We build handling cells for engine plants, and our customers load heavy cylinder blocks into machining lines. We need a floor-mounted six-axis industrial robot arm, delivered with a gripper for the block.

1. Volume: 400 a year.
2. Payload 370 kg, gripper included; the block alone is 280 kg. Reach 2.7 m from the swing axis to the wrist centre.
3. The block's side faces are 360 mm apart. Each has two 27 mm holes, 40 mm deep, 170 mm apart along the block and 38 mm apart in height. The flat deck lies 25 mm above the centres of the upper holes and may be pressed on. The block must stay held if air or power fails, and the gripper must report that it is seated.
4. With the gripper empty, every axis makes at least 75°/s. Loaded moves may be slower.
5. Repeatability 0.2 mm.
6. At least 320° of swing. Some cells need part of it closed off by a hard stop.
7. The tool must be able to turn five times round in one direction with its air and bus still connected.
8. Tool face to ISO 9409-1-200-6-M12, since customers also fit their own tools.
9. It stands on a plain concrete floor, within 1.1 m by 1.2 m at floor level, connections included. Our hall crane lifts 2,500 kg, and must lift robot and gripper together.
10. Our cabinet supplies six 400 V servo outputs, 24 V and a CAN bus. The plant has air at 6 bar.
11. With the power off every axis stays where it is, yet one person can free any single axis to release someone who is trapped.
12. It runs three shifts in coolant mist and iron dust. A motor must be changed without taking the arm apart.
13. Cost: middle of the market for heavy robots. Price counts, but a stopped line costs the customer more.

## Design

**What full reach asks**

The links are 460 mm from swing axis to shoulder, 1,050 mm of lower arm, and 1,210 mm of forearm set 250 mm above the elbow. With the lower arm 75° forward, reach is 460 + 1,050 sin 75° + √(1,210² + 250²) = 2,710 mm.

I rate the 370 kg at 0.58 m from the wrist centre, which is 370 × 9.81 × 0.58 = 2.1 kN m at the wrist. With estimated link masses, still to be weighed, the elbow drive then holds about 7.75 kN m. The shoulder sees (370 + 220 + 315) × 9.81 × 1.014 = 9.0 kN m from load, forearm and elbow, and about 10.7 with the arm itself.

**Keeping weight off the arm**

| Choice | Taken | Alternative | Why it loses |
|---|---|---|---|
| Elbow drive | On the column, through crank and parallel rod | Motor and reducer at the elbow | The shoulder then carries the elbow's 7.75 kN m too, and 163 kg more: about 17 against 8.0 rated |
| Balancing | Spring unit | Counterweight 0.5 m behind | 3 kN m needs about 610 kg; the robot passes 2.5 t |
| Wrist motors | Behind the elbow, concentric shafts | Motors 5 and 6 at the wrist | 37 kg at 1.24 m adds 0.45 kN m to an elbow drive at 7.75 of 8.0 |
| Holding the block | Pins in its holes | Friction pads | At µ 0.15 and twofold safety: 18 kN, a 197 mm bore at 6 bar |

The parallelogram costs elbow travel. It may not fold flat, so it stops at 24° either way and leaves at most 132° at any one lean.

**Spring balancer**

Its pivot lies 270 mm above the shoulder axis and its eye rides on the elbow, so leaning either way draws it out, by 234 mm at 75°. Three nested springs then pull about 11 kN on a 270 mm lever: 3.0 kN m. The shoulder motor keeps 7.7 kN m.

**Six drives**

Main motors give 48 N m at rest and 38 N m at 2,000 rpm; wrist motors give 20 N m at rest.

| Axis | Ratio | Holding load, kN m | Reducer rated / peak, kN m | Speed |
|---|---|---|---|---|
| 1 swing | 56 × 120/32 = 210 | none | 3.9 / 9.8 | 85°/s |
| 2 shoulder | 250 | 7.7 | 8.0 / 20 | 85°/s |
| 3 elbow | 250 | 7.75 | 8.0 / 18, by current limit | 85°/s |
| 4 roll | 63 × 120/32 = 236 | 2.1 | 2.7 / 6.5 | 90°/s |
| 5 bend | 121 × 64/32 = 242 | 2.1 | 2.1 / 5.25 | 90°/s |
| 6 flange | 81 × 64/32 = 162 | 0.4, block 146 mm off axis | 1.2 / 3.0 | 120°/s |

At rest a main motor holds 48 × 250 × 0.85 = 10.2 kN m. At 2,000 rpm it gives 8.1 kN m, so a full load at full reach rises at about 48°/s. Swing inertia is then about 6,000 kg m², and 9.8 kN m reaches 85°/s in 0.9 s.

**Crank, rod and lower arm**

At full reach crank and arm stand 27° from one line, so the 420 mm crank has a lever of only 189 mm. The rod pulls 7.75 / 0.189 = 41 kN, under 20 MPa in its shank. The pull acts beside the crank's 53 mm web and twists it; I estimate 140 MPa at the worst fillet, to be tested.

The lower arm is a closed box, about 300 by 270 mm with walls of 18 to 20 mm. Its foot is a fork: one leg bolts to the reducer, the other runs on a 200 mm bearing on the crank's hub.

**Wrist and services**

Three concentric shafts run forward from the gear case. The outer one feeds the roll reducer. The tube inside it drives axis 5, and the centre shaft drives axis 6 through mitre gears about axis 5. Turning one wrist axis therefore moves the motors of those beyond it, and the controller must correct for that.

Axes 4 and 6 each turn 7.5 times either way. No hose survives that, so air, exhaust and bus cross both in ring-shaped rotary feed-throughs, and the conduit bends only with axis 5.

**Gripper**

Two fork plates ride on profile rails. Their pins enter the holes by 34 mm, and each side opens 45 mm, which leaves 11 mm to pass the block. An 80 mm cylinder presses a nose plate on the deck with 3 kN. Spring-applied rod locks hold both cylinders without air, and four probes report the block.

**Materials and processes at 400 a year**

| Pieces | Material | Process |
|---|---|---|
| Base | Cast iron | Sand cast, milled |
| Column, lower arm, crank, rod, elbow, gear case, forearm, wrist | Ductile iron | Sand cast with cores, machined; main seats of column, lower arm and hand ground |
| Connector box, hood, lower wrist cover, hose guide arm | Aluminium A356 | Sand cast |
| Spur gears | 16MnCr5 | Turned, hobbed, case-hardened, fits ground |
| Pins, elbow shafts, tool flange | 42CrMo4 | Turned |
| Gear carriers, roll shaft, cable sleeve | C45 | Turned from hollow bar |
| Gripper plates and bars | 6061-T6 | Routed or sawn |
| Floor plate; connector plate | S235 | Flame-cut; laser-cut |
| Balancer tube, stop pawl | S355 | Sawn; tube honed inside and ground at its ends |

Cores give closed, curved boxes with reducer seats in one piece. They ask for draft, 4 mm of stock on machined faces and openings to clear the sand. Motors, reducers, mitre gears, bearings, seals, feed-throughs and cylinders are bought.

**Stops and brakes**

A dog on the column tips a pawl in the base, which allows one whole turn. A runaway bends the pawl, which is then renewed. Two stop blocks, normally parked, screw to inner threads and close off about a third of the circle. The shoulder brake holds 72 × 250 = 18 kN m. Six guarded buttons free one brake each, only while a sprung key is held. A notice plate glued below them says to sling or prop the arm first. The cabinet's 24 V may be gone by then, so a 24 V battery unit of 7 Ah comes with the robot. It mounts beside the cabinet, charges from its 24 V, shares its 0 V and feeds the release board through the power inlet.

**Cables**

Power and signals enter at a plate on the base and rise through an 88 mm sleeve in the hollow swing reducer. Motor cores lie loose there, since a jacketed power cable would not bear the twist. The harness then runs inside the lower arm to the wrist motors.

**Assembly and service**

Anchor the floor plate and base, then fit the swing reducer and column. Lower arm and crank go between the cheeks together; their reducers enter from outside. Elbow, rod, forearm and the bench-built wrist follow, then the balancer, pinned with the arm upright and its piston held by jacking screws. Every motor comes off by four screws, once its link is propped.

**Check against the brief**

- Reach: met, 2,710 mm with the lower arm at its stop, and still 2,702 mm at 1.5° short of it.
- Payload: not yet shown, even with its centre 0.58 m from the wrist centre. Axis 5 then takes its full 2.1 kN m before the hand's own weight, and axes 2 and 3 take 7.7 and 7.75 of 8.0 on estimated masses. The gripper's pins lie further out; a block centred on them asks about 2.6 kN m of axis 5 and 8.3 of axis 3. Both exceed the reducers' continuous ratings, not their peaks, so for continuous work with such a block this is missed. Before the design is released, axis 5 needs a reducer rated for at least 2.9 kN m, axis 3 one for 9.2 and axis 2 one for 8.5, a tenth above these estimates; the weight and wider seats that they bring have to be worked through wrist, elbow and shoulder. With axis 5 bent square, axis 4 carries the same 2.6 against 2.7 rated, to be checked once the masses are weighed.
- Block held and reported: locks and probes are there for it; to be tested.
- Speed: met by ratio, 85°/s or more, at no more than 3,630 rpm with one axis moving. Power for it isn't shown at the shoulder: at full reach with the gripper empty it lifts 5.0 kN m, which at 75°/s takes 7.7 kW of the motor's 8. If the weighed links ask more, motor 2 must grow.
- Repeatability 0.2 mm: to be tested.
- Swing: range met, 360°. The hard stops' strength is open: a loaded arm at 85°/s brings ½ × 6,000 × 1.48² = 6.6 kJ, for which pawl, blocks and screws must be sized before release. Tool turns: met, 7.5 each way.
- Tool face: met; a tool wider than 230 mm needs holes for the feed-through's three nipples, and one that uses air or bus must turn it by two M6 screws on a 248 mm circle.
- Floor space: met, 923 by 1,000 mm, which leaves 177 mm for the cabinet's plugs. Plain floor: eight bonded anchors pull about 15 kN each in an emergency stop; the buyer has yet to name the concrete's grade and thickness. Lift: met by estimate, 2,175 kg.
- Supplies: open until the buyer confirms that each servo output also feeds its motor's encoder with 12 V, and that axis 1 gets 17 A, axes 2 and 3 get 24 A each and axes 4 to 6 get 10 A each.
- Power off: holding met, with a brake on each axis: 18 kN m against at most 8.3 on axes 2 and 3, 5.2 or more against 2.6 on 4 and 5. Single release would fail with the cabinet's 24 V gone too, so the battery unit feeds it then: a brake takes 1.2 A at most, and 7 / 1.2 gives over five hours. Any freed axis but the swing also sinks under its load, so the notice at the buttons tells the rescuer to sling or prop the arm before pressing one; whether one person manages that is to be tested.
- Mist, dust and three shifts: to be tested, once the life of reducers and bearings is worked out from the duty cycle. Motor change: met by layout.
- Cost: not costed.

Weak spots: the full 18 kN m at the end of the fold would pull 105 kN on the rod, so the controller limits the pull to 70 kN, which leaves 70 × 0.171 = 12 kN m there. By the estimate above, that puts 240 MPa on the crank's worst fillet, and this iron yields at about 300. Such peaks recur, so fatigue there must be calculated too, and the web thickened if it fails. The brake of motor 3 heeds no such limit: closing on a moving arm there, its 72 × 250 = 18 kN m could bring back the 105 kN, and 360 MPa. Before the design is released, that motor needs a brake of at most 48 N m, whose 48 × 250 = 12 kN m still holds the 8.3 that a block asks. At the ends of axis 5, 125° either way, the corners of the gripper's back plate would strike the forearm, so with this gripper on the controller stops axis 5 at 105°. The corners lie 346 mm off axis 6 and then stay 280 sin 105° + 346 cos 105° = 181 mm from the forearm's middle, clear of its front flange at 102 and the buffers at 125. The stronger reducers and the weaker brake are not in the model yet: it still has reducers rated at 2.1 kN m on axis 5 and 8.0 on axes 2 and 3, in their present seats, and a 72 N m brake on motor 3.

design.py (build123d, millimetres) builds the pieces and their assembly, and ends with product, the parts list, where each made piece names the folder of its shop programs. Its other words: bodies: what moves as one, the first standing still; joins: how the copies of a body hold; joints: a tree, each at 0 in the pose drawn; stops: copies that meet at the end of a range; loops: pins that close a linkage; couples: gears, screws, belts and cables; followers: pushed along until they touch; springs: their two ends; order: each copy with the way it comes from, and how far; show: about six seconds of the product at work; stands: false if it is held, hung or bolted down; mounted: what a wall, door or bench holds; pushed: stays until it is moved on; yearly: how many are made in a year; spec: the ratings, loads, sizes and flows of such a product; drives: what moves each axis; tools: tool points with their payload; harnesses: wires and cables with their ends, holds and runs, cut to length; tolerances: datums, sizes and fits that matter, by piece. Part 1 of 5:

FILE: design.py
"""Heavy six-axis robot with a parallelogram elbow drive, 370 kg at 2.7 m, with its floor plate and engine block gripper."""
import math
from bisect import bisect
from collections import defaultdict, namedtuple
from functools import cache
from itertools import accumulate

from build123d import *


# ---------------------------------------------------------------- Skeleton and pose
FLOOR_PLATE = 31.75
SHOULDER_OUT, SHOULDER_HIGH = 460, 1140
LOWER_ARM, CRANK, ELBOW_OFFSET, FOREARM, HAND = 1050, 420, 250, 1210, 280
SWING, LEAN, DIP, BEND = 25, 36, 16, 28  # base against column, arm back, forearm down, axis 5
ROLL = math.degrees(math.acos(math.tan(math.radians(DIP)) / math.tan(math.radians(BEND))))
FOLD, MOST_LEAN, MOST_RISE = 24, 75, 65  # at the buffers: least angle of the parallelogram, lower arm from upright, forearm above level
BALANCER_X, BALANCER_LUG = -325, 270

GROUND = Pos(0, 0, FLOOR_PLATE)
BASE = GROUND * Rot(0, 0, SWING)
SHOULDER = GROUND * Pos(0, -SHOULDER_OUT, SHOULDER_HIGH)
ARM = SHOULDER * Rot(-LEAN, 0, 0)
LEVER = SHOULDER * Rot(DIP, 0, 0)
ROD = LEVER * Pos(0, CRANK, 0) * Rot(-DIP - LEAN, 0, 0)
ELBOW = ARM * Pos(0, 0, LOWER_ARM) * Rot(LEAN + DIP, 0, 0)
BARREL = ELBOW * Pos(0, 0, ELBOW_OFFSET) * Rot(90, 0, 0)  # z runs forward along axis 4
TUBE = BARREL * Rot(0, 0, ROLL)
WRIST = TUBE * Pos(0, 0, FOREARM)  # x is axis 5
TILT = WRIST * Rot(-BEND, 0, 0)
SPIN = -math.degrees(math.atan2(TILT.x_axis.direction.Z, TILT.y_axis.direction.Z))
TOOL = TILT * Pos(0, 0, HAND) * Rot(0, 0, SPIN)
PIVOT = SHOULDER * Pos(BALANCER_X, 0, BALANCER_LUG)
PULL = (ELBOW * Pos(BALANCER_X, 0, 0)).position - PIVOT.position
BALANCER = PIVOT * Rot(-math.degrees(math.atan2(PULL.Y, PULL.Z)), 0, 0)
EYE = BALANCER * Pos(0, 0, PULL.length)

# ---------------------------------------------------------------- Shop practice
STOCK, DRAFT, LEAD_IN = 4, 1.5, 0.8
PLAY, PILOT_PLAY = 0.04, 0.1  # off the shaft of a ground slip fit, and of a large turned pilot
TIGHT, SNUG = 0.02, 0.01  # of a pressed bearing ring, and of each ring where both are pressed
O_RING_GROOVE = 2.3
NIP = 0.5  # a shaft ends so far short of the stack that its end screw clamps
PITCH = {3: 0.5, 4: 0.7, 5: 0.8, 6: 1, 8: 1.25, 10: 1.5, 12: 1.75, 14: 1.5, 16: 2, 20: 2.5, 22: 1.5, 24: 3}
TAP_DRILL = {3: 2.5, 4: 3.3, 5: 4.2, 6: 5, 8: 6.8, 10: 8.5, 12: 10.2, 14: 12.5, 16: 14, 20: 17.5, 24: 21}
CLEAR = {3: 3.4, 4: 4.5, 5: 5.5, 6: 6.6, 8: 9, 10: 11, 12: 13.5, 16: 17.5, 20: 22, 24: 25}


# ---------------------------------------------------------------- Modelling helpers
def section(x, y0, y1, z0, z1, n, mid, slope, side):
    """The outline across X at x: y0 to y1 wide at height mid, z0 to z1 high. n: 2 an ellipse, 3 full, 6 nearly square; (above, below) if they differ. Both halves lean in from mid by slope, the draft."""
    y, half, edges = (y0 + y1) / 2, (y1 - y0) / 2, []
    for high, power in zip((z1 - mid, z0 - mid), n if isinstance(n, tuple) else (n, n)):
        if abs(high) < 1e-6:
            edges.append(Edge.make_line((x, y1, mid), (x, y0, mid)))
            continue
        lean = min(slope * abs(high), 0.6 * half)
        turns = [k * math.pi / 400 for k in range(401)]
        rise = [abs(math.sin(t)) ** (2 / power) if 0 < k < 400 else 0 for k, t in enumerate(turns)]
        fine = [Vector(x, y + (half - lean * r) * math.copysign(abs(math.cos(t)) ** (2 / power), math.cos(t)), mid + high * r) for t, r in zip(turns, rise)]
        run = [0, *accumulate((b - a).length for a, b in zip(fine, fine[1:]))]
        spots = [(bisect(run, s := run[-1] * k / 12) - 1, s) for k in range(1, 12)]
        points = [fine[0], *(fine[i] + (fine[i + 1] - fine[i]) * ((s - run[i]) / (run[i + 1] - run[i])) for i, s in spots), fine[-1]]
        ways = [Vector(0, -lean, way * high).normalized() * (run[-1] / 12) for way in (1, -1)]
        edges.append(Edge.make_spline(points, ways, parameters=list(range(13)), scale=False))
    return Wire([edges[side < 0], Edge.make_line((x, y0, mid), (x, y1, mid))] if side else edges)


def rounded(s, depth, how):
    """Rows that close the end s over depth: a "dome", a barrel about "y" or "z" (which narrows at its tip, for draft), or "flat" with an edge of that radius."""
    x, y0, y1, z0, z1, n, mid = s
    y, out = (y0 + y1) / 2, []
    for f in (0.12, 0.2, 0.3, 0.4, 0.5, 0.6, 0.7, 0.8, 0.87, 0.93, 0.97, 0.99, 1):
        fy, fz = {"dome": (f, f), "y": (1, f), "z": (f, 1 - (1 - f) ** 4 * 1.3), "flat": (1, 1)}[how]
        edge = abs(depth) * (1 - f) * (how == "flat")
        out.append((x + depth * (1 - math.sqrt(1 - f * f)), y + (y0 - y) * fy + edge, y + (y1 - y) * fy - edge, mid + (z0 - mid) * fz + edge, mid + (z1 - mid) * fz - edge, n, mid))
    return out


def even(rows):
    """Rows at even steps, on curves that pass through the given ones and never overshoot them: a loft through uneven sections bulges."""
    flat = [(*r[:5], *(r[5] if isinstance(r[5], tuple) else (r[5], r[5])), r[6]) for r in rows]
    steps = [math.hypot(b[0] - a[0], max(abs(v - u) for u, v in zip(a[1:5], b[1:5]))) for a, b in zip(flat, flat[1:])]
    rates = [[(v - u) / h for u, v in zip(a, b)] for a, b, h in zip(flat, flat[1:], steps)]
    slopes = [rates[0], *([2 * p * q / (p + q) if p * q > 0 else 0 for p, q in zip(a, b)] for a, b in zip(rates, rates[1:])), rates[-1]]
    out, count = [], min(max(round(sum(steps) / 15), 20), 40)
    for i in range(count):
        s, k = i * sum(steps) / (count - 1), 0
        while k < len(steps) - 1 and s > steps[k]:
            s, k = s - steps[k], k + 1
        t, h = s / steps[k], steps[k]
        r = [(1 + 2 * t) * (1 - t) ** 2 * a + t * (1 - t) ** 2 * h * p + t * t * (3 - 2 * t) * b + t * t * (t - 1) * h * q for a, b, p, q in zip(flat[k], flat[k + 1], slopes[k], slopes[k + 1])]
        out.append((*r[:5], (r[5], r[6]), r[7]))
    return out


def laid(rows, wall, start, end, past):
    rows = [(*r[:5], r[5] if len(r) > 5 else 2.5, r[6] if len(r) > 6 else (r[3] + r[4]) / 2) for r in rows]
    if wall:
        slope = lambda k, i: (rows[min(k + 1, len(rows) - 1)][i] - rows[max(k - 1, 0)][i]) / (rows[min(k + 1, len(rows) - 1)][0] - rows[max(k - 1, 0)][0])
        rows = [(r[0], *(r[i] + wall * math.hypot(1, slope(k, i)) * (1 if i % 2 else -1) for i in range(1, 5)), *r[5:]) for k, r in enumerate(rows)]
    for way, how in ((1, start), (-1, end)):
        first, rest = (rows[0], rows[1:]) if way > 0 else (rows[-1], rows[-2::-1])
        first = (first[0] + way * (wall if how else -past * bool(wall)), *first[1:])
        rows = ((rounded(first, way * max(how[0] - wall, 1), how[1]) if how else [first]) + rest)[::way]
    return even(rows)


def body(rows, wall=0.0, start=None, end=None, side=0, past=1.0, draft=1.5, at=Plane.XY):
    """A smooth solid along X through rows (x, y0, y1, z0, z1, n, mid); n and mid may be left off; mid = z0 (a flat bottom) is for solid bodies with square or dome ends only.
    start, end: (depth, "dome", "y", "z" or "flat") closes that end inside the first or last x, round or with an edge radius, and the next row lies further in than depth; None cuts it square and leaves it open.
    With wall: the room inside, which runs past an open end. side: 1 or -1 gives only what lies above or below mid; a room then reaches 1 past it, so that a half shell is the one less the other. at: where X, Y and Z lie."""
    rows = [(*r[:6], r[6] - side * bool(wall)) for r in laid(rows, wall, start, end, past)]
    near = [(rows[max(k - 1, 0)], rows[min(k + 1, len(rows) - 1)]) for k in range(len(rows))]
    steep = [min(math.hypot(1, max(abs(b[1] - a[1]), abs(b[2] - a[2])) / (b[0] - a[0])), 4) for a, b in near]
    return Solid.make_loft([at * section(*r, math.tan(math.radians(draft)) * s, side) for r, s in zip(rows, steep)])


UPRIGHT = Plane((0, 0, 0), x_dir=(0, 0, 1), z_dir=(1, 0, 0))  # rows rise along z and part at x = 0
WAYS = {"+X": ((1, 0, 0), (0, 1, 0)), "-X": ((-1, 0, 0), (0, -1, 0)), "+Y": ((0, 1, 0), (-1, 0, 0)), "-Y": ((0, -1, 0), (1, 0, 0)), "+Z": ((0, 0, 1), (1, 0, 0)), "-Z": ((0, 0, -1), (-1, 0, 0))}
ON_FLOOR = (Align.CENTER, Align.CENTER, Align.MIN)
CENTRE = ((0, 0),)


def facing(way, x=0, y=0, z=0):
    """A work plane through a point, looking that way out of the metal."""
    return Plane((x, y, z), x_dir=WAYS[way][1], z_dir=WAYS[way][0])


def both_sides(x, y=0, z=0):
    return [facing("+X", x, y, z), facing("-X", -x, y, z)]


def round_x(x, radius, angle, y=0, z=0):
    """A work plane on a round face about x; the angle runs from +y toward +z."""
    return Plane((x, y, z), x_dir=(1, 0, 0), z_dir=(0, *polar(1, angle))).offset(radius)


def polar(radius, angle):
    return radius * math.cos(math.radians(angle)), radius * math.sin(math.radians(angle))


def ring(circle, count, first=None):
    return [polar(circle / 2, (180 / count if first is None else first) + 360 * k / count) for k in range(count)]


def corners(wide, high):
    return [(wide / 2, -high / 2), (wide / 2, high / 2), (-wide / 2, high / 2), (-wide / 2, -high / 2)]


def oblong(wide, high, r, u=0, v=0):
    return [(u + a, v + b, r) for a, b in corners(wide - 2 * r, high - 2 * r)]


def grown(circles, by):
    return [(u, v, r + by) for u, v, r in circles]


def from_behind(spots):
    return [(-p[0], *p[1:]) for p in spots][::-1]


def outline(circles):
    """The face inside a band laid anticlockwise round the circles."""
    pairs = list(zip(circles, [*circles[1:], circles[0]]))
    normals = [math.atan2(b[1] - a[1], b[0] - a[0]) - math.acos((a[2] - b[2]) / math.dist(a[:2], b[:2])) for a, b in pairs]
    rim = lambda c, t: Vector(c[0] + c[2] * math.cos(t), c[1] + c[2] * math.sin(t))
    edges = []
    for k, (a, b) in enumerate(pairs):
        sweep = (normals[k] - normals[k - 1]) % math.tau - math.tau * (a[2] < 0)
        edges += [Edge.make_three_point_arc(rim(a, normals[k - 1]), rim(a, normals[k] - sweep / 2), rim(a, normals[k])), Edge.make_line(rim(a, normals[k]), rim(b, normals[k]))]
    return Face(Wire(edges))


def slab(on, circles, high, edge=0, draft=DRAFT):
    """An outline raised from a plane with draft, its far edge rounded."""
    with BuildPart() as part:
        extrude(outline(circles), high, dir=(0, 0, 1), taper=draft)
        if edge:
            fillet(part.faces().sort_by(Axis.Z)[-1].edges(), edge)
    return part.solid().moved(on.location)


def lofted(sections, ruled=False):
    """A solid through outlines, each at its height."""
    return Solid.make_loft([outline(circles).outer_wire().moved(Pos(0, 0, z)) for z, circles in sections], ruled)


def half_section(profile):
    """The sketch of a round piece from (diameter, height) points; a third number rounds that corner."""
    half = Face(Wire.make_polygon([(p[0] / 2, 0, p[1]) for p in profile]))
    for d, z, r in (p for p in profile if len(p) == 3):
        half = half.fillet_2d(r, [half.vertices().sort_by_distance((d / 2, 0, z))[0]])
    return half


def turned(profile, on=Plane.XY):
    return Solid.revolve(half_section(profile), 360, Axis.Z).moved(on.location)


def pair(solid):
    """A solid and its mirror image about x = 0."""
    return [solid, solid.mirror(Plane.YZ)]


def rod(on, d, low, high):
    return Solid.make_cylinder(d / 2, high - low, on.offset(low))


def boss(on, d, high, edge=3):
    """A round boss with draft, d across at its top."""
    return turned([(0, 0), (d + 2 * high * math.tan(math.radians(DRAFT)), 0), (d, high, edge), (0, high)], on)


def steps(start, *lengths, bore=0, edge=LEAD_IN):
    """The profile of a stepped shaft or sleeve: (diameter, end) in turn from start. bore is a diameter or a like list. Outer corners are chamfered."""
    def side(rows):
        return [p for (d, end), begin in zip(rows, [start, *(z for _, z in rows)]) for p in ((d, begin), (d, end))]
    points = side(lengths) + side(bore if isinstance(bore, list) else [(bore, lengths[-1][1])])[::-1]
    profile, sign = [], lambda v: (v > 0) - (v < 0)
    for a, b, c in zip([points[-1], *points], points, [*points[1:], points[0]]):
        if b[0] and (b[0] - a[0]) * (c[1] - b[1]) - (b[1] - a[1]) * (c[0] - b[0]) > 0:
            profile += [(b[0] + 2 * edge * sign(p[0] - b[0]), b[1] + edge * sign(p[1] - b[1])) for p in (a, c)]
        else:
            profile.append(b)
    return profile


def filleted(profile, r, *roots):
    return [(*p, r) if p in roots else p for p in profile]


# Machined features. Each lies on a work plane, at one spot or a pattern of spots.
Cut = namedtuple("Cut", "kind on spots d depth inner", defaults=[0])
HOLE_KINDS = ("tooling", "drill", "ream", "tap")


def faced(on, d, inner=0, high=STOCK + 1, spots=CENTRE):
    """A flat face or spot face, d across, cleared to that height above the plane; inner is the opening in its middle."""
    return Cut("face", on, spots, d, high, inner)


def skimmed(on, circles):
    """A flat face that stands free within an outline."""
    return Cut("skim", on, circles, 0, STOCK + 1)


def sunk(on, circles):
    """An oblong flat, milled into a cast face."""
    return Cut("pad", on, circles, 0, STOCK + 1)


def seat(on, d, depth, cored=0, spots=CENTRE):
    """An H7 bore with a lead-in; cored is the size of the hole before."""
    return Cut("seat", on, spots, d, depth, cored)


def pilot_seat(on, d, *sizes):
    """The seat of a bought unit's spigot. It is too large for the boring head, and is milled oversize by the mill's scatter."""
    return seat(on, d + PILOT_PLAY, *sizes)


def recess(on, d, depth, cored=0, spots=CENTRE):
    return Cut("recess", on, spots, d, depth, cored)


def drilled(on, spots, d, depth):
    return Cut("drill", on, spots, d, depth)


def tooling(on, spots, d, depth):
    """Through holes that are drilled first: the casting is screwed down by them"""
    return Cut("tooling", on, spots, d, depth)


def o_ring_groove(on, d, spots=CENTRE):
    """The step at the mouth of a seat: the flange that closes it presses a 3 mm cord flat by a quarter."""
    return recess(on, d + 8, O_RING_GROOVE, d, spots)


def reamed(on, spots, d, depth):
    return Cut("ream", on, spots, d, depth)


def zero_hole(on, depth=12):
    """One of a pair of 6 H7 holes across a joint. A gauge's pins enter both only at the axis's zero, where the encoder is set"""
    return reamed(on, CENTRE, 6, depth)


def tapped(on, spots, size, depth):
    return Cut("tap", on, spots, size, depth)


def cutter(cut):
    """The profile of the metal that a feature takes away."""
    d, depth = cut.d, cut.depth
    if cut.kind == "face":
        return [(0, 0), (d, 0), (d, depth), (0, depth)]
    if cut.kind == "seat":
        return [(0, -depth), (d, -depth), (d, -LEAD_IN), (d + 2 * LEAD_IN, 0), (0, 0)]
    if cut.kind == "spigot":
        return [(d, -depth), (cut.inner, -depth), (cut.inner, 0), (d - 2 * LEAD_IN, 0), (d, -LEAD_IN)]
    if cut.kind == "recess":
        return [(0, -depth), (d, -depth), (d, 0), (0, 0)]
    if cut.kind in ("drill", "tooling"):
        return [(0, -depth - 0.3 * d), (d, -depth), (d, 0), (0, 0)]
    if cut.kind == "ream":
        return [(0, -depth - 0.3 * (d - 0.3)), (d - 0.3, -depth), (d, -depth), (d, 0), (0, 0)]
    core, deep = TAP_DRILL[d], depth + 3 * PITCH[d]
    return [(0, -deep - 0.3 * core), (core, -deep), (core, -depth), (d, -depth), (d, 0), (0, 0)]


def places(on, spots=CENTRE, lift=0):
    return [on.location * Pos(u, v, lift) for u, v in spots]


def chips(cut):
    if cut.kind in ("skim", "pad"):
        return [Solid.extrude(outline(cut.spots), (0, 0, cut.depth)).moved(cut.on.location)]
    return [turned(cutter(cut), Plane(place)) for place in places(cut.on, cut.spots)]


def machine(cuts):
    """Cuts the features into the part that is being built."""
    holes = [cut for cut in cuts if cut.kind in HOLE_KINDS]
    for batch in filter(None, [*([cut] for cut in cuts if cut.kind not in HOLE_KINDS), holes]):
        add([solid for cut in batch for solid in chips(cut)], mode=Mode.SUBTRACT, clean=False)


def joined(*solids):
    """Bodies joined in turn; (body, radius) blends the corner where it meets what is there."""
    with BuildPart() as part:
        for solid, blend in (entry if isinstance(entry, tuple) else (entry, 0) for entry in solids):
            add(solid, clean=False)
            if blend:
                fillet(part.edges(Select.NEW), blend)
    return part.part


def casting(skin, rooms, cuts):
    """A cast body, less its cored rooms, less what is machined."""
    with BuildPart() as part:
        add(skin, clean=False)
        for room in rooms:
            add(room, mode=Mode.SUBTRACT, clean=False)
        machine(cuts)
    return part.part


def round_piece(profile, cuts=(), seats=()):
    """A turned body with its holes and key seats."""
    with BuildPart() as part:
        revolve(half_section(profile), Axis.Z)
        machine(cuts)
        for d, z in seats:
            add(make_key(*KEYS[round(d)][:3]).moved(key_place(d, z)), mode=Mode.SUBTRACT)
    return part.part


def flat_piece(circles, thick, cuts=()):
    with BuildPart() as part:
        extrude(outline(circles), thick, dir=(0, 0, 1))
        machine(cuts)
    return part.part


def bar_piece(wide, high, long, cuts=()):
    with BuildPart() as part:
        Box(wide, high, long, align=ON_FLOOR)
        machine(cuts)
    return part.part


# ---------------------------------------------------------------- Standard parts
KEYS = {19: (6, 6, 28, 3.5), 20: (6, 6, 12, 3.5), 24: (8, 7, 40, 4), 34: (6, 6, 28, 3.5), 35: (10, 8, 50, 5)}  # DIN 6885 by shaft: width, height, length, depth in the shaft; the 34 shaft is a tube and takes a smaller key
HEADS = {3: (5.5, 2.5), 4: (7, 3), 5: (8.5, 4), 6: (10, 5), 8: (13, 6), 10: (16, 8), 12: (18, 10), 16: (24, 14), 20: (30, 17)}  # ISO 4762: head, socket; class 12.9, set with thread locker
BALL_BEARINGS = {"6004": (20, 42, 12, 69), "6007": (35, 62, 14, 155), "6010": (50, 80, 16, 260), "3007": (35, 62, 20, 220), "3210": (50, 90, 30.2, 680), "61916": (80, 110, 16, 380), "61840": (200, 250, 24, 2700)}  # bore, outside, width, grams
TAPER_BEARINGS = {"30212": (60, 110, 23.75, 880), "32008": (40, 68, 19, 280)}


def hexagon(across, z=0):
    return Face(Wire.make_polygon([(*polar(across / math.sqrt(3), 60 * k), z) for k in range(6)]))


@cache
def make_screw(size, length):
    head, socket = HEADS[size]
    with BuildPart() as part:
        revolve(half_section([(0, -length), (size - 1.2, -length), (size, 0.6 - length), (size, 0), (head, 0), (head, 0.9 * size), (head - 0.2 * size, size), (0, size)]), Axis.Z)
        extrude(hexagon(socket, size), 0.55 * size, dir=(0, 0, -1), mode=Mode.SUBTRACT)
    return part.part


def make_anchor_bolt():
    with BuildPart() as part:
        extrude(hexagon(36), 15, dir=(0, 0, 1))
        add(rod(Plane.XY, 24, -80, 0))
    return part.part


def make_ring(bore, outside, high):
    return round_piece([(bore, 0), (outside, 0), (outside, high), (bore, high)])


def make_dowel(d, length):
    return round_piece(steps(0, (d, length)))


PIN_PLAY = 0.2  # of a diamond pin's head; the axis is zeroed afterwards, and its screws carry the torque


def make_diamond_pin(d, length, shank):
    """Beside a spigot it only clocks the part: its head bears on two lands along x, and is relieved toward the spigot's centre."""
    with BuildPart() as part:
        head = d - PIN_PLAY
        add(round_piece([(0, 0), (d - 2 * LEAD_IN, 0), (d + TIGHT, LEAD_IN), (d + TIGHT, shank), (head, shank), (head, length - 2), (head - 2, length), (0, length)]))
        with BuildSketch(Plane.XY.offset(shank)):
            Circle(d)
            Polygon((0.7 * d, 0), (0, 0.45 * d), (-0.7 * d, 0), (0, -0.45 * d), align=None, mode=Mode.SUBTRACT)
        extrude(amount=length, mode=Mode.SUBTRACT)
    return part.part


def make_oil_plug(d=14):
    with BuildPart() as part:
        revolve(half_section(steps(-9, (d, 1))), Axis.Z)
        extrude(hexagon(d / 2, 1), 5, dir=(0, 0, -1), mode=Mode.SUBTRACT)
    return part.part


def make_blanking_plug():
    return make_oil_plug(8)


def make_floor_anchor():
    with BuildPart() as part:
        revolve(half_section(steps(-FLOOR_PLATE, (20, 0), (37, 3), (20, 28))), Axis.Z)
        extrude(hexagon(30, 3), 18, dir=(0, 0, 1))
    return part.part


def make_lock_nut(d):
    with BuildPart() as part:
        extrude(hexagon(d + 5), 6, dir=(0, 0, 1))
        Cylinder(d / 2, 12, mode=Mode.SUBTRACT)
    return part.part


@cache
def make_key(wide, high, long):
    with BuildPart() as part:
        with BuildSketch():
            SlotOverall(long, wide, rotation=90)
        extrude(amount=high)
    return part.part


def key_place(d, z):
    return facing("+X", d / 2 - KEYS[round(d)][3], 0, z).location


def keyway(d):
    """Width of a hub's keyway, and how far it reaches from the axis."""
    wide, high, _, sunk = KEYS[round(d)]
    return wide + 0.02, round(d / 2 + high - sunk + 0.3, 1)


def make_o_ring(bore):
    with BuildPart() as part:
        Torus(bore / 2 + 1.5, 1.5)
    return part.part


def make_seal(bore, outside, wide):
    return round_piece([(bore + 2, 0), (outside, 0), (outside, wide), (outside - 4, wide), (outside - 4, 2), (bore + 5, 2), (bore + 5, wide - 1), (bore, wide - 1), (bore, wide - 3)])


def ball_track(name, gap):
    bore, outside, wide, _ = BALL_BEARINGS[name]
    land, crown = bore + 0.34 * (outside - bore) + 2 * gap, bore + 0.7 * (outside - bore) + 2 * gap
    return [(land, 0), (land, wide / 4 - gap), (crown, wide / 4 - gap), (crown, 0.75 * wide + gap), (land, 0.75 * wide + gap), (land, wide)]


def make_inner_ring(name):
    bore, outside, wide, _ = {**BALL_BEARINGS, **TAPER_BEARINGS}[name]
    if name in TAPER_BEARINGS:
        return round_piece([(bore, 1), (outside - 18, 1), (outside - 9, 0.8 * wide), (bore + 16, wide), (bore + 2, wide), (bore, wide - 1)])
    return round_piece([(bore, 0.6), (bore + 1.2, 0), *ball_track(name, 0), (bore + 1.2, wide), (bore, wide - 0.6)])


def make_outer_ring(name):
    bore, outside, wide, _ = {**BALL_BEARINGS, **TAPER_BEARINGS}[name]
    if name in TAPER_BEARINGS:
        return round_piece([(outside - 17.94, 0), (outside, 0), (outside, 0.8 * wide), (outside - 8.94, 0.8 * wide), (outside - 17.94, 1)])
    return round_piece([(outside - 1.2, 0), (outside, 0.6), (outside, wide - 0.6), (outside - 1.2, wide), *ball_track(name, 0.03)[::-1]])


def make_end_cap():
    return round_piece([(0, 0), (98, 0), (100, 1), (100, 8), (96, 8), (96, 2), (0, 2)])


def make_grease_nipple():
    with BuildPart() as part:
        revolve(half_section([(0, -6), (8, -6), (8, 0), (4.6, 4), (4.6, 6.5), (6.5, 8), (6.5, 9), (4.6, 10.5), (0, 10.5)]), Axis.Z)
        extrude(hexagon(9), 3.5, dir=(0, 0, 1))
    return part.part


BUFFER_HIGH = 24
STOP_PAD, STOP_PAD_HIGH, STOP_PAD_PLATE, STOP_PAD_HOLES = oblong(110, 40, 4), 25, 7, [(-35, 0), (35, 0)]


def make_buffer():
    with BuildPart() as part:
        add(slab(Plane.XY, oblong(56, 56, 8), BUFFER_HIGH, 4))
        add(rod(Plane.XY, 10, -14, 0))
    return part.part


def make_stop_pad():
    top = Plane.XY.offset(STOP_PAD_HIGH)
    with BuildPart() as part:
        add(slab(Plane.XY, STOP_PAD, STOP_PAD_HIGH, 2, 0))
        machine([recess(top, 11, STOP_PAD_HIGH - STOP_PAD_PLATE, spots=STOP_PAD_HOLES), drilled(top, STOP_PAD_HOLES, CLEAR[6], STOP_PAD_HIGH)])
    return part.part


def make_cable_clamp(bore, stand, stud):
    """Rubber-lined clamp about y, on a post with an M8 stud; the post's shoulder is stand below the middle."""
    with BuildPart() as part:
        add(rod(Plane.XZ, bore + 10, -10, 10))
        Box(bore + 30, 16, 6)
        revolve(half_section(steps(-stand - stud, (8, -stand), (18, 0))), Axis.Z)
        add(rod(Plane.XZ, bore, -10, 10), mode=Mode.SUBTRACT)
    return part.part


# ---------------------------------------------------------------- Servo motors, each with brake and absolute encoder
Motor = namedtuple("Motor", "flange body long spigot circle screw shaft out box way plug")
MAIN_MOTOR = Motor(190, 176, 365, 180, 215, 12, 35, 66, 317, -1, 40)
WRIST_MOTOR = Motor(142, 134, 265, 130, 165, 10, 24, 58, 100, 1, 23)
MOTOR_FLANGE, MOTOR_COLLAR, MOTOR_SPIGOT = 18, 7, 6


def motor_sockets(motor):
    """Mouths of the power and the encoder socket."""
    return [(x, -motor.body / 2 - 9 - motor.plug / 2, motor.box + 47 * motor.way) for x in (-19, motor.plug / 2 + 8)]


def motor_holes(motor, centre=(0, 0), turn=0):
    return [(centre[0] + u, centre[1] + v) for u, v in ring(motor.circle, 4, 45 + turn)]


def rotor_profile(motor, gap=0):
    journal, pack = motor.shaft + 8 + 2 * gap, motor.body / 2 + 2 * gap
    return [(journal, -MOTOR_COLLAR), (journal, 40 - gap), (pack, 40 - gap), (pack, 0.6 * motor.long + gap), (journal, 0.6 * motor.long + gap), (journal, 0.85 * motor.long + gap), (0, 0.85 * motor.long + gap)]


def make_motor(motor):
    flat = motor.body / 2 - 8
    near = (motor.circle / 2 - HEADS[motor.screw][0] / 2 - 10) * math.sqrt(2) - flat
    octagon = [(flat, -near, 8), (flat, near, 8), (near, flat, 8), (-near, flat, 8), (-flat, near, 8), (-flat, -near, 8), (-near, -flat, 8), (near, -flat, 8)]
    with BuildPart() as part:
        extrude(outline(oblong(motor.flange, motor.flange, 0.15 * motor.flange)), MOTOR_FLANGE, dir=(0, 0, 1))
        add(slab(Plane.XY, octagon, motor.long - 80, 1, 0))
        add(slab(Plane.XY, grown(octagon, -1.5), motor.long, 5, 0))
        add(rod(Plane.XY, motor.spigot - PLAY, -MOTOR_SPIGOT, 0))
        add(slab(facing("-Y", 0, -flat, motor.box), oblong(motor.plug + 54, 60, 8), motor.plug + 23, 4, 0))
        for (x, y, z), thread in zip(motor_sockets(motor), (motor.plug, 23)):
            add(rod(facing("+Z", x, y, z - 10 * motor.way), thread + 3, -10, 10))
        add(turned([(0, -MOTOR_COLLAR), *rotor_profile(motor, 0.04)]), mode=Mode.SUBTRACT)
        machine([recess(Plane.XY.offset(MOTOR_FLANGE), CLEAR[motor.screw], MOTOR_FLANGE, spots=motor_holes(motor))])
    return part.part


def rotor_cuts(motor):
    return [tapped(facing("-Z", z=-motor.out), CENTRE, 10 if motor.shaft > 30 else 8, 24)]


def rotor_key(motor):
    return motor.shaft, -(motor.out + MOTOR_COLLAR) / 2


def make_rotor(motor):
    d = motor.shaft - 0.02
    return round_piece([(0, -motor.out), (d - 2, -motor.out), (d, 1 - motor.out), (d, -MOTOR_COLLAR), *rotor_profile(motor)], rotor_cuts(motor), [rotor_key(motor)])


# ---------------------------------------------------------------- Gear teeth
MODULE, BACKLASH, PRESSURE = 2.5, 0.1, math.radians(20)
PINION_TEETH, LARGE_TEETH, WHEEL_TEETH, TRAIN_TEETH = 32, 120, 64, 40
Gear = namedtuple("Gear", "profile teeth low high keyed cuts seats", defaults=[0, (), ()])


def tip(teeth):
    return MODULE * (teeth + 2)


def half_tooth(module, teeth, r, backlash):
    """Half the angle that an involute tooth takes at radius r."""
    pitch = module * teeth / 2
    slope = math.acos(min(1, pitch * math.cos(PRESSURE) / r))
    return (math.pi * module / 2 - backlash) / (2 * pitch) + math.tan(PRESSURE) - PRESSURE - math.tan(slope) + slope


def tooth_gaps(teeth, z):
    """The ring that the hob takes away."""
    radii = [MODULE * (teeth / 2 + h) for h in (-1.25, -0.9, 0.1, 1.1)]
    edges = []
    for k in range(teeth):
        rise, fall, following = ([Vector(*polar(r, 360 * n / teeth + side * math.degrees(half_tooth(MODULE, teeth, r, BACKLASH))), z) for r in radii] for n, side in ((k, -1), (k, 1), (k + 1, -1)))
        root = Vector(*polar(radii[0], 360 * (k + 0.5) / teeth), z)
        edges += [Edge.make_three_point_arc(*rise[1:]), Edge.make_line(rise[3], fall[3]), Edge.make_three_point_arc(*fall[:0:-1]), Edge.make_line(fall[1], fall[0]), Edge.make_three_point_arc(fall[0], root, following[0]), Edge.make_line(following[0], following[1])]
    return Face(Wire.make_circle(radii[3] + 5, Plane.XY.offset(z)), [Wire(edges)])


def broached(d):
    wide, reach = keyway(d)
    return Solid.make_box(reach, wide, 600, Plane((0, -wide / 2, -300)))


def make_gear(gear):
    with BuildPart() as part:
        add(round_piece(gear.profile, gear.cuts, gear.seats))
        extrude(tooth_gaps(gear.teeth, gear.low - 1), gear.high - gear.low + 2, dir=(0, 0, 1), mode=Mode.SUBTRACT, clean=False)
        if gear.keyed:
            add(broached(gear.keyed), mode=Mode.SUBTRACT, clean=False)
    return part.part


def pinion(motor, low, high):
    """A keyed pinion in its motor's frame; the end screw draws it against the shaft's collar."""
    hub, end = motor.shaft + 22, min(low, -motor.out - 1)
    return Gear(steps(end, *[(hub, low)] * (end < low), (tip(PINION_TEETH), high), (hub, -MOTOR_COLLAR), bore=motor.shaft), PINION_TEETH, low, high, motor.shaft)


# ---------------------------------------------------------------- Base
# Rows: height, back, front, left, right, fullness, parting. Outlines: circles (u, v, radius) in turn; a negative radius is a hollow.
FOOT_TOP, APRON_LOW, TABLE_LOW, TABLE_MID, TABLE_TOP, LUG_TOP = 46, 412, 452, 480, 500, 616
ANCHORS = [(205, -275), (262, -205), (262, 205), (205, 275), (-205, 275), (-262, 205), (-262, -205), (-205, -275)]
FOOT = [*[(*p, 44) for p in ANCHORS[:2]], (440, 0, -200), *[(*p, 44) for p in ANCHORS[2:4]], (0, 400, -140), *[(*p, 44) for p in ANCHORS[4:6]], (-440, 0, -200), *[(*p, 44) for p in ANCHORS[6:]], (0, -400, -140)]
PEDESTAL = [(30, -246, 246, -230, 230, 4.5, 0), (75, -228, 228, -216, 216, 4.5, 0), (170, -208, 208, -200, 200, 4.5, 0), (310, -180, 180, -180, 180, 4.2, 0), (380, -178, 178, -178, 178, 3.6, 0), (425, -200, 200, -196, 196, 2.7, 0), (468, -250, 250, -246, 246, 2.2, 0)]
PEDESTAL_ROOM = [(-50, -204, 204, -194, 194, 4.2, 0), (60, -198, 198, -188, 188, 4.2, 0), (170, -180, 180, -172, 172, 4.2, 0), (310, -152, 152, -152, 152, 4, 0), (385, -150, 150, -150, 150, 3.4, 0), (440, -172, 172, -172, 172, 2.4, 0), (485, -203, 203, -203, 203, 2, 0), (560, -203, 203, -203, 203, 2, 0)]
TABLE_DISC = (-8, -25, 360)
TABLE = [TABLE_DISC, (300, -165, 90), (385, -65, 55), (385, 70, 55), TABLE_DISC, (-362, -72, 50), (-372, -195, 50)]
ZERO_RAMP = [(490, 310, 374, -150, 110, 2.6), (512, 311, 372, -122, 82, 3.1), (540, 312, 365, -96, 56, 4), (575, 313, 354, -80, 40, 5), (LUG_TOP, 314, 344, -70, 30, 5)]  # carries the zero gauge
PAWL_GUARD = [(490, -100, 100, 314, 433, 5), (540, -92, 92, 317, 424, 4.6), (580, -82, 82, 320, 400, 4), (LUG_TOP, -68, 68, 323, 366, 3.6)]
PAWL_GUARD_ROOM = [(430, -56, 56, 351, 400, 4), (500, -58, 58, 351, 400, 4), (545, -60, 60, 341, 396, 4), (588, -54, 54, 338, 368, 3)]
# The stop blocks are parked, and axis 1 has its whole turn up to the pawl. Screwed to the inner threads, they catch the column's dog and keep the arm out of a third of its circle.
STOP_BLOCKS = [Pos(-368, -135, TABLE_TOP) * Rot(0, 0, 85), Pos(283, -199, TABLE_TOP) * Rot(0, 0, 35)]
STOP_SEATS = STOP_BLOCKS + [Rot(0, 0, angle) * Pos(0, -308, TABLE_TOP) for angle in (-70, 49)]
STOP_FOOT, STOP_HOLES = oblong(180, 70, 20), [(-68, 0), (68, 0)]
BOX_PAD = facing("+X", 215, 0, 325)
BOX_WINDOW, BASE_WINDOW, BOX_HOLES, BASE_EARTH = oblong(124, 120, 25), oblong(124, 96, 25, v=-12), corners(170, 110), (0, 48)
TABLE_FACE = facing("+Z", z=TABLE_TOP)
SWING_CASE, SWING_FLANGE, SWING_HUB = 425, 480, 392
SWING_CASE_HOLES = ring(453, 16)
SWING_MOTOR_ANGLE = 140
SWING_MOTOR = polar(MODULE * (PINION_TEETH + LARGE_TEETH) / 2, SWING_MOTOR_ANGLE)
SWING_HUB_HOLES = [polar(178, SWING_MOTOR_ANGLE + 48 + 24 * k) for k in range(12)]
BASE_CLAMP = facing("-X", 163, 0, 190)
# End stop of axis 1: the column's dog tips a pawl over in a waisted slot of the table, so that the axis makes one whole turn and no more.
# A runaway bends the pawl, which is then renewed
PAWL, PAWL_TILT, PAWL_LOW, PAWL_HIGH, PAWL_WALLS = 38.1, 20, -28, 132, 50
PAWL_PIVOT = facing("+X", 292, 0, TABLE_MID)
PAWL_CUTS = [drilled(facing("+X", PAWL / 2, 0, -PAWL_LOW), CENTRE, 12.2, PAWL + 1)]
ZERO_HIGH = 590
BASE_CUTS = [
    tooling(TABLE_FACE.offset(STOCK), [(-292, 40), (0, 285), (310, 118), (30, -285)], 11, 56),
    skimmed(facing("-Z"), grown(FOOT, 2)),
    faced(TABLE_FACE, 500, 400), pilot_seat(TABLE_FACE, SWING_CASE, 22, 394),
    *[sunk(Plane(place), grown(STOP_FOOT, 6)) for place in STOP_SEATS],
    skimmed(BOX_PAD, oblong(232, 184, 24)),
    drilled(facing("-Z"), ANCHORS, CLEAR[24], FOOT_TOP + 1),  # no spot faces, as no cutter reaches under the table
    tapped(TABLE_FACE, SWING_CASE_HOLES, 16, 31),
    *[tapped(Plane(place), STOP_HOLES, 12, 24) for place in STOP_SEATS],
    drilled(PAWL_PIVOT.offset(148), CENTRE, CLEAR[12], 95), reamed(PAWL_PIVOT.offset(53), CENTRE, 12, 36), zero_hole(facing("-Y", 0, -351, ZERO_HIGH), 40),
    tapped(BOX_PAD, BOX_HOLES, 10, 22), tapped(BOX_PAD, [BASE_EARTH], 6, 10), tapped(BASE_CLAMP.offset(-37).reverse(), CENTRE, 8, 41)]
FLOOR_OUTLINE = oblong(900, 1000, 30, v=60)
FLOOR_ANCHORS = [(u, v + 60) for u in (-395, 0, 395) for v in (-445, 0, 445) if u or v]  # 15 kN each in an emergency stop
FLOOR_CUTS = [tapped(facing("+Z", z=FLOOR_PLATE), ANCHORS, 24, FLOOR_PLATE + 7), drilled(facing("+Z", z=FLOOR_PLATE), FLOOR_ANCHORS, CLEAR[20], FLOOR_PLATE + 1)]


def make_floor_plate():
    return flat_piece(FLOOR_OUTLINE, FLOOR_PLATE, FLOOR_CUTS)


def pawl_slot():
    tilt = math.radians(PAWL_TILT)
    size = lambda high: (PAWL + 2.2 + 2 * high * math.tan(math.radians(DRAFT)), PAWL / math.cos(tilt) + 2 * high * math.tan(tilt))
    return Solid.make_loft([Wire.make_polygon([PAWL_PIVOT.origin + Vector(x, y, z) for x, y in corners(*size(abs(z)))]) for z in (-40, 0, 80)], ruled=True)


def table_apron():
    """The table's underside, with a deep rim that runs out under the left ear and is open over the connector box."""
    hollow = [slab(facing("+Z", z=APRON_LOW - 8), grown(TABLE, -42), TABLE_LOW - APRON_LOW + 8, draft=0), slab(facing("+Z", 370, 0, APRON_LOW - 8), oblong(200, 340, 10), TABLE_LOW - APRON_LOW + 8, draft=0)]
    under_ear = slab(Plane(Rot(0, 0, 200) * Pos(400, 0, TABLE_LOW + 4) * Rot(0, 156, 0)), oblong(320, 600, 10), 90, draft=0)
    return slab(facing("-Z", z=TABLE_MID), from_behind(TABLE), TABLE_MID - APRON_LOW, 14, 14) - [*hollow, under_ear]


def base_skin():
    return joined(
        slab(facing("+Z", z=-STOCK), FOOT, FOOT_TOP + STOCK, 10),
        (body(PEDESTAL, draft=0, at=UPRIGHT), 18), (table_apron(), 20),
        slab(facing("+Z", z=TABLE_MID), TABLE, TABLE_TOP + STOCK - TABLE_MID, 7),
        slab(facing("+Z", 310, 0, TABLE_TOP), oblong(74, 150, 14), PAWL_WALLS, 6, 3),
        body(ZERO_RAMP, end=(8, "flat"), draft=0, at=UPRIGHT), body(PAWL_GUARD, end=(12, "flat"), draft=0, at=UPRIGHT),
        (slab(BOX_PAD.offset(-85), oblong(226, 180, 25), 85 + STOCK), 8)) - pawl_slot()


def clamp_boss(on, high=16):
    return boss(on.offset(-high), 28, high)


def base_rooms():
    return [body(PEDESTAL_ROOM, draft=0, at=UPRIGHT) - clamp_boss(BASE_CLAMP), slab(BOX_PAD.offset(-95), BASE_WINDOW, 120, draft=0),
            body(PAWL_GUARD_ROOM, end=(10, "flat"), draft=0, at=UPRIGHT), slab(facing("+Z", -20, -332, TABLE_LOW - 20), oblong(130, 22, 10), 100, 6, 0.5)]


def make_base():
    return casting(base_skin(), base_rooms(), BASE_CUTS)


STOP_CUTS = [skimmed(facing("-Z"), grown(STOP_FOOT, 2)), faced(facing("+Z", z=16), 24, spots=STOP_HOLES), drilled(facing("+Z", z=16), STOP_HOLES, CLEAR[12], 17)]


def stop_block_skin():
    return joined(slab(facing("+Z", z=-3), STOP_FOOT, 21, 3), (slab(facing("+Z", z=10), oblong(84, 56, 12), 105, 6), 3))


def make_stop_block():
    return casting(stop_block_skin(), [], STOP_CUTS)


# Connector box: z runs out from the base's pad, v is up.
BOX_SIZE, BOX_DEEP = (264, 230), 222
BOX_OUTLINE, BOX_ROOM = oblong(*BOX_SIZE, 40), oblong(246, 212, 68)
LID_HOLES, LID_THICK = corners(217, 183), 6.35
BOX_DRAFT, BOX_WALL = 1, 8.72
# The belly takes the cables' slack. Rows: distance from the pad, its lowest point, its radius, and the radius of the box's corners.
BELLY = [(-STOCK, -196, 84, 77), (42, -246, 76, 76), (88, -258, 74, 75), (134, -232, 78, 73), (180, -166, 90, 60), (BOX_DEEP + STOCK, -117, 100, 36)]
BELLY_ROOM = [(12, -204, 70), (50, -238, 66), (88, -248, 64), (126, -226, 66), (164, -174, 74), (202, -122, 82)]
BOX_DRAIN = facing("-X", -102, -168, 70)
EARTH_BAR = Plane((-123, 28, 12), x_dir=(0, 1, 0), z_dir=(1, 0, -math.tan(math.radians(BOX_DRAFT))))  # on the inside of the wall; v runs toward the lid
EARTH_BAR_SCREWS, EARTH_BAR_STUD, EARTH_BAR_THICK = [(0, 52 + 19 * k) for k in range(8)], (0, 36), 8
BOX_SIDE = EARTH_BAR.offset(-BOX_WALL).reverse()
BOX_SIDE_SCREWS = [(u, -v) for u, v in EARTH_BAR_SCREWS]
EARTH_BAR_CUTS = [tapped(facing("+Z", z=EARTH_BAR_THICK), spots, size, EARTH_BAR_THICK) for spots, size in ((EARTH_BAR_SCREWS, 4), ([EARTH_BAR_STUD], 6))]
BOX_CUTS = [
    tooling(facing("-Z", z=-STOCK), BOX_HOLES, CLEAR[10], 17),
    skimmed(facing("-Z"), oblong(270, 324, 20, v=-44)), skimmed(facing("+Z", z=BOX_DEEP), grown(BOX_OUTLINE, 2)),
    tapped(facing("+Z", z=BOX_DEEP), LID_HOLES, 6, 14), tapped(BOX_DRAIN, CENTRE, 14, 36), drilled(BOX_SIDE.offset(1), BOX_SIDE_SCREWS, CLEAR[4], 11)]


def box_skin():
    lean = lambda z: 2 * math.tan(math.radians(BOX_DRAFT)) * (z + STOCK)
    shields = [(z, [*oblong(BOX_SIZE[0] - lean(z), BOX_SIZE[1] - lean(z), corner), (0, low + r, r)]) for z, low, r, corner in BELLY]
    return joined(lofted(shields), boss(BOX_DRAIN.offset(-30), 26, 30))


def box_rooms():
    return [slab(facing("+Z", z=12), BOX_ROOM, BOX_DEEP + 40, draft=BOX_DRAFT), lofted([(z, [(56, -44, 58), (0, 20, 58), (-56, -44, 58), (0, low + r, r)]) for z, low, r in BELLY_ROOM]),
            slab(facing("-Z", z=14), BOX_WINDOW, 50)]


def make_connector_box():
    return casting(box_skin(), box_rooms(), BOX_CUTS)


LID_OUTLINE, GASKET_WINDOW, GASKET, GASKET_FITTED = grown(BOX_OUTLINE, -4), grown(BOX_ROOM, -3.5), 2, 1.6
Inlet = namedtuple("Inlet", "at long screws")  # a bulkhead housing's place, the length of its cut-out, and its screws
INLETS = {"Signal inlet": Inlet((-52, 2), 66, corners(83, 32)), "Power inlet": Inlet((0, -58), 113, corners(130, 32))}  # sizes 10 B and 24 B
INLET_WINDOWS = [oblong(long, 36, 3, *at) for at, long, _ in INLETS.values()]
AIR_INLETS, EARTH_STUD, KEY_SWITCH = [(64, 2), (94, 2)], (-88, -52), (24, 2)
BOARD_SIZE, BOARD_AT, BOARD_GAP, BOARD_THICK = (170, 58), (0, 55), 6, 1.6
BOARD_HOLES = [(-60, 22), (0, 22), (60, 22), (-60, -8), (60, -8), (26, -24.5)]
BUTTON_PITCH, BUTTON_ROW = 30, 15
BUTTONS = [(BUTTON_PITCH * (k - 2.5), BUTTON_ROW) for k in range(6)]
GUARD_SIZE, GUARD_LONG, GUARD_AT, GUARD_SCREWS = (31.75, 12.7), 200, BOARD_AT[1] + BUTTON_ROW, [(-93, 0), (93, 0)]  # each button lies 10 deep in a well
GUARD_FACE = Plane((0, GUARD_SIZE[1] / 2, GUARD_LONG / 2), x_dir=(0, 0, 1), z_dir=(0, 1, 0))
GUARD_CUTS = [drilled(GUARD_FACE, [(u, 0) for u, _ in BUTTONS], 22, 14), drilled(GUARD_FACE, GUARD_SCREWS, CLEAR[5], 14)]
NOTICE_SIZE, NOTICE_AT, NOTICE_THICK = (190, 26), (0, 39), 1.5  # between the button guard and the inlets
LID_FACE = facing("+Z", z=LID_THICK)
LID_PIERCED = [drilled(LID_FACE, LID_HOLES, CLEAR[6], 8), drilled(LID_FACE, [(u, GUARD_AT) for u, _ in BUTTONS], 11, 8), drilled(LID_FACE, [KEY_SWITCH], 22.4, 8)]
LID_CUTS = [
    tapped(LID_FACE, [(a + u, b + v) for (a, b), _, holes in INLETS.values() for u, v in holes], 4, 9), tapped(LID_FACE, AIR_INLETS, 14, 11), tapped(LID_FACE, [(u, GUARD_AT) for u, _ in GUARD_SCREWS], 5, 9),
    tapped(LID_FACE, [(u + BOARD_AT[0], v + BOARD_AT[1]) for u, v in BOARD_HOLES], 3, 8), tapped(LID_FACE, [EARTH_STUD], 6, 10)]


def make_connector_plate():
    with BuildPart() as part:
        add(flat_piece(LID_OUTLINE, LID_THICK, LID_PIERCED + LID_CUTS))
        for window in INLET_WINDOWS:
            extrude(outline(window), LID_THICK, dir=(0, 0, 1), mode=Mode.SUBTRACT)
    return part.part


def make_button_guard():
    return bar_piece(*GUARD_SIZE, GUARD_LONG, GUARD_CUTS)


def make_release_notice():
    return flat_piece(oblong(*NOTICE_SIZE, 3), NOTICE_THICK)


def make_key_switch():
    with BuildPart() as part:
        revolve(half_section(steps(-44, (20, -16), (22, 0), (29, 4), (20, 14))), Axis.Z)
        with Locations((0, 0, 14)):
            Box(2, 9, 16, mode=Mode.SUBTRACT)
    return part.part


def make_earth_bar():
    return flat_piece(oblong(15, 168, 1, v=110), EARTH_BAR_THICK, EARTH_BAR_CUTS)


def make_lid_gasket():
    with BuildPart() as part:
        add(flat_piece(LID_OUTLINE, GASKET, LID_PIERCED[:1]))
        extrude(outline(GASKET_WINDOW), GASKET, dir=(0, 0, 1), mode=Mode.SUBTRACT)
    return part.part


def make_button_cap():
    return round_piece([(0, -0.6), (12, -0.6), (12, 0), (11, 0), (11, LID_THICK), (14, LID_THICK), (14, LID_THICK + 3, 2), (0, LID_THICK + 3)])


def make_inlet(name):
    _, long, holes = INLETS[name]
    with BuildPart() as part:
        add(flat_piece(oblong(long + 27, 43, 4), 4, [drilled(facing("+Z", z=4), holes, CLEAR[4], 5)]))
        add(slab(Plane.XY, oblong(long + 7, 41, 5), 28, 2, 0))
        add(slab(facing("-Z"), oblong(long - 1, 35, 2.5), LID_THICK + 3, draft=0))
        add(slab(facing("-Z", z=28), oblong(long - 2, 34, 2), 10, draft=0), mode=Mode.SUBTRACT)
    return part.part


def make_air_inlet():
    return round_piece(steps(-16, (14, 0), (20, 16), bore=4, edge=0.5))


def make_earth_stud():
    return round_piece(steps(-6, (6, 0), (11, 6), (6, 7.5), (11, 12.5), (6, 15), edge=0.5))


def make_brake_board():
    return flat_piece(oblong(*BOARD_SIZE, 2), BOARD_THICK, [drilled(facing("+Z", z=BOARD_THICK), BOARD_HOLES, 3.2, 2)])


# ---------------------------------------------------------------- Axis 1: hollow reducer and centre gear, heights above the table
Unit = namedtuple("Unit", "profile cuts seats", defaults=[(), ()])
CENTRE_HOLES = ring(146, 8)
SWING_REDUCER = {
    "case": Unit(steps(-20, (SWING_CASE - PLAY, 0), (SWING_FLANGE, 28), (SWING_CASE, 72), bore=[(SWING_HUB + 0.1, 4.95), (404.1, 55.05), (SWING_HUB + 0.1, 72)]), [recess(facing("+Z", z=28), CLEAR[16], 28, spots=SWING_CASE_HOLES)]),
    "output": Unit(steps(-12, (SWING_HUB - PLAY, 5), (404, 55), (SWING_HUB - PLAY, 80), bore=[(170.1, 19.95), (182.1, 50.05), (170.1, 80)]), [tapped(facing("+Z", z=80), SWING_HUB_HOLES, 16, 30)]),
    "input": Unit(steps(0, (170, 20), (182, 50), (170 - PLAY, 103), bore=112), [tapped(facing("+Z", z=103), CENTRE_HOLES, 8, 16)])}
CENTRE_GEAR = Gear(steps(100, (tip(LARGE_TEETH), 122), bore=[(170, 103), (120, 122)]), LARGE_TEETH, 100, 122, cuts=[drilled(facing("+Z", z=122), CENTRE_HOLES, CLEAR[8], 20)])
SWING_PINION = pinion(MAIN_MOTOR, -67, -43)
SLEEVE_HOLES = ring(113, 4, SWING_MOTOR_ANGLE + 45)
SLEEVE_BORE, SLEEVE_LONG, SLEEVE_FLANGE, SEAL_TRACK = 88, 180, 6, (-75, -40)  # the track is hardened and ground, and a long taper leads the lip onto it
CABLE_SLEEVE = Unit([(SLEEVE_BORE, -SLEEVE_LONG), (96, -SLEEVE_LONG), (96, SEAL_TRACK[0] - 8), (100, SEAL_TRACK[0]), (100, 0), (125, 0), (125, SLEEVE_FLANGE), (SLEEVE_BORE, SLEEVE_FLANGE)],
                    [drilled(facing("+Z", z=SLEEVE_FLANGE), SLEEVE_HOLES, CLEAR[5], 7)])


def make_sleeve_bush():
    return round_piece([(80, -14), (SLEEVE_BORE - 2, -14), (SLEEVE_BORE + 0.08, -12), (SLEEVE_BORE + 0.08, 0), (95, 0), (95, 8), (80, 8, 7)])


# ---------------------------------------------------------------- Column
SKIRT, SKIRT_LOW, COLUMN_FLOOR = 536, 512, 666
CHEEK_D, CHEEK_IN, CHEEK_OUT = 434, 197, 302
# One skin runs from the round skirt up into both cheeks. It is open at the back, and between the cheeks down to a U.
THROAT = [(z, back, front, -half, half, n, 0) for z, back, front, half, n in (
    (SKIRT_LOW, -SKIRT / 2, SKIRT / 2, SKIRT / 2, 2), (590, -SKIRT / 2, SKIRT / 2, SKIRT / 2, 2), (625, -268, 274, 268, 2.03), (670, -262, 314, 266, 2.25), (720, -230, 384, 264, 2.9), (780, -170, 464, 264, 4),
    (850, -90, 548, 268, 4.8), (920, -10, 622, 278, 5.6), (985, 50, 664, 286, 6.5), (1060, 100, 668, 290, 7), (1150, 140, 640, 286, 7))]
THROAT_ROOM = [(z, back, front, -half, half, n, 0) for z, back, front, half, n in (
    (COLUMN_FLOOR + STOCK, -240, 268, 212, 2.4), (720, -200, 348, 230, 3.2), (780, -150, 432, 238, 4.8), (850, -70, 516, 238, 5), (920, 0, 590, 222, 5), (985, 60, 632, 186, 5), (1030, 80, 636, 176, 5))]
OPEN_BACK = [(-36, COLUMN_FLOOR + STOCK + 70, 70), (400, COLUMN_FLOOR + STOCK + 70, 70), (400, 1300, 70), (-262, 1300, 70)]
CHEEK_U, CHEEK_GAP = oblong(2 * CHEEK_IN, 600, 75, v=1258), [(-SHOULDER_OUT, SHOULDER_HIGH, 188), (-490, 950, 44), (100, 920, 30), (100, 1300, 30)]
CHEEK_POCKET = [(-318, 945, 14), (-120, 945, 14), (-120, 1030, 14), (-240, 1030, 14)]  # cores out the root of each cheek from behind
MOTOR_SHELF = oblong(272, 250, 50, -CHEEK_OUT + 136, SWING_MOTOR[1])
HOOD_HOLES = [(204, 76), (172, 144)]
SHOULDER_CASE, SHOULDER_FLANGE, SHOULDER_SEAT, SHOULDER_CASE_HOLES = 372, 416, 263, ring(394, 24)

LEAD_HOLE = (-162, 725)
LEAD_FACES = both_sides(266, *LEAD_HOLE)
COLUMN_FACE = facing("+Z", z=COLUMN_FLOOR)
COLUMN_CLAMPS = [facing("+Z", 102, -92, COLUMN_FLOOR), Plane((110, -511, 887), x_dir=(1, 0, 0), z_dir=(0, 0.6, 0.8))]
LIFTING_BOSSES = [facing("+Z", x, 212 - SHOULDER_OUT, SHOULDER_HIGH + 120) for x in (-225, 225)]  # for the crane's eye bolts
COLUMN_PLUGS = [facing("+Z", 120, 72, COLUMN_FLOOR), facing("+Y", 0, SKIRT / 2, 600)]


def stop_land(turn, face):
    """The column's land for a stop pad, which that face of a link meets when the link has turned so far about the shoulder."""
    return Plane(Pos(0, -SHOULDER_OUT, SHOULDER_HIGH) * Rot(turn, 0, 0) * face.offset(STOP_PAD_HIGH).reverse().location)


ARM_FRONT_STOP, ARM_BACK_STOP, CRANK_STOP = facing("-Y", 45, -181, 122), facing("+Y", 135, 156, 170), facing("-Z", 0, 258, -102)
STOP_LANDS = [stop_land(MOST_LEAN, ARM_FRONT_STOP), stop_land(-MOST_LEAN, ARM_BACK_STOP), stop_land(-MOST_RISE, CRANK_STOP)]
DOG_REACH, DOG_LOW, DOG_HIGH, DOG_PLAY = 304, 94, 160, 0.6  # from axis 1, above the pawl's pivot, and to the pawl at the range's end


def cheek_cuts(on):
    floor = on.offset(SHOULDER_SEAT - CHEEK_OUT)
    return [faced(floor, SHOULDER_FLANGE - 12, SHOULDER_CASE - 8), recess(on, SHOULDER_FLANGE + 2, CHEEK_OUT - SHOULDER_SEAT, SHOULDER_FLANGE - 12),
            seat(floor, SHOULDER_CASE, SHOULDER_SEAT - CHEEK_IN + 2, SHOULDER_CASE - 8), tapped(floor, SHOULDER_CASE_HOLES, 12, 22)]
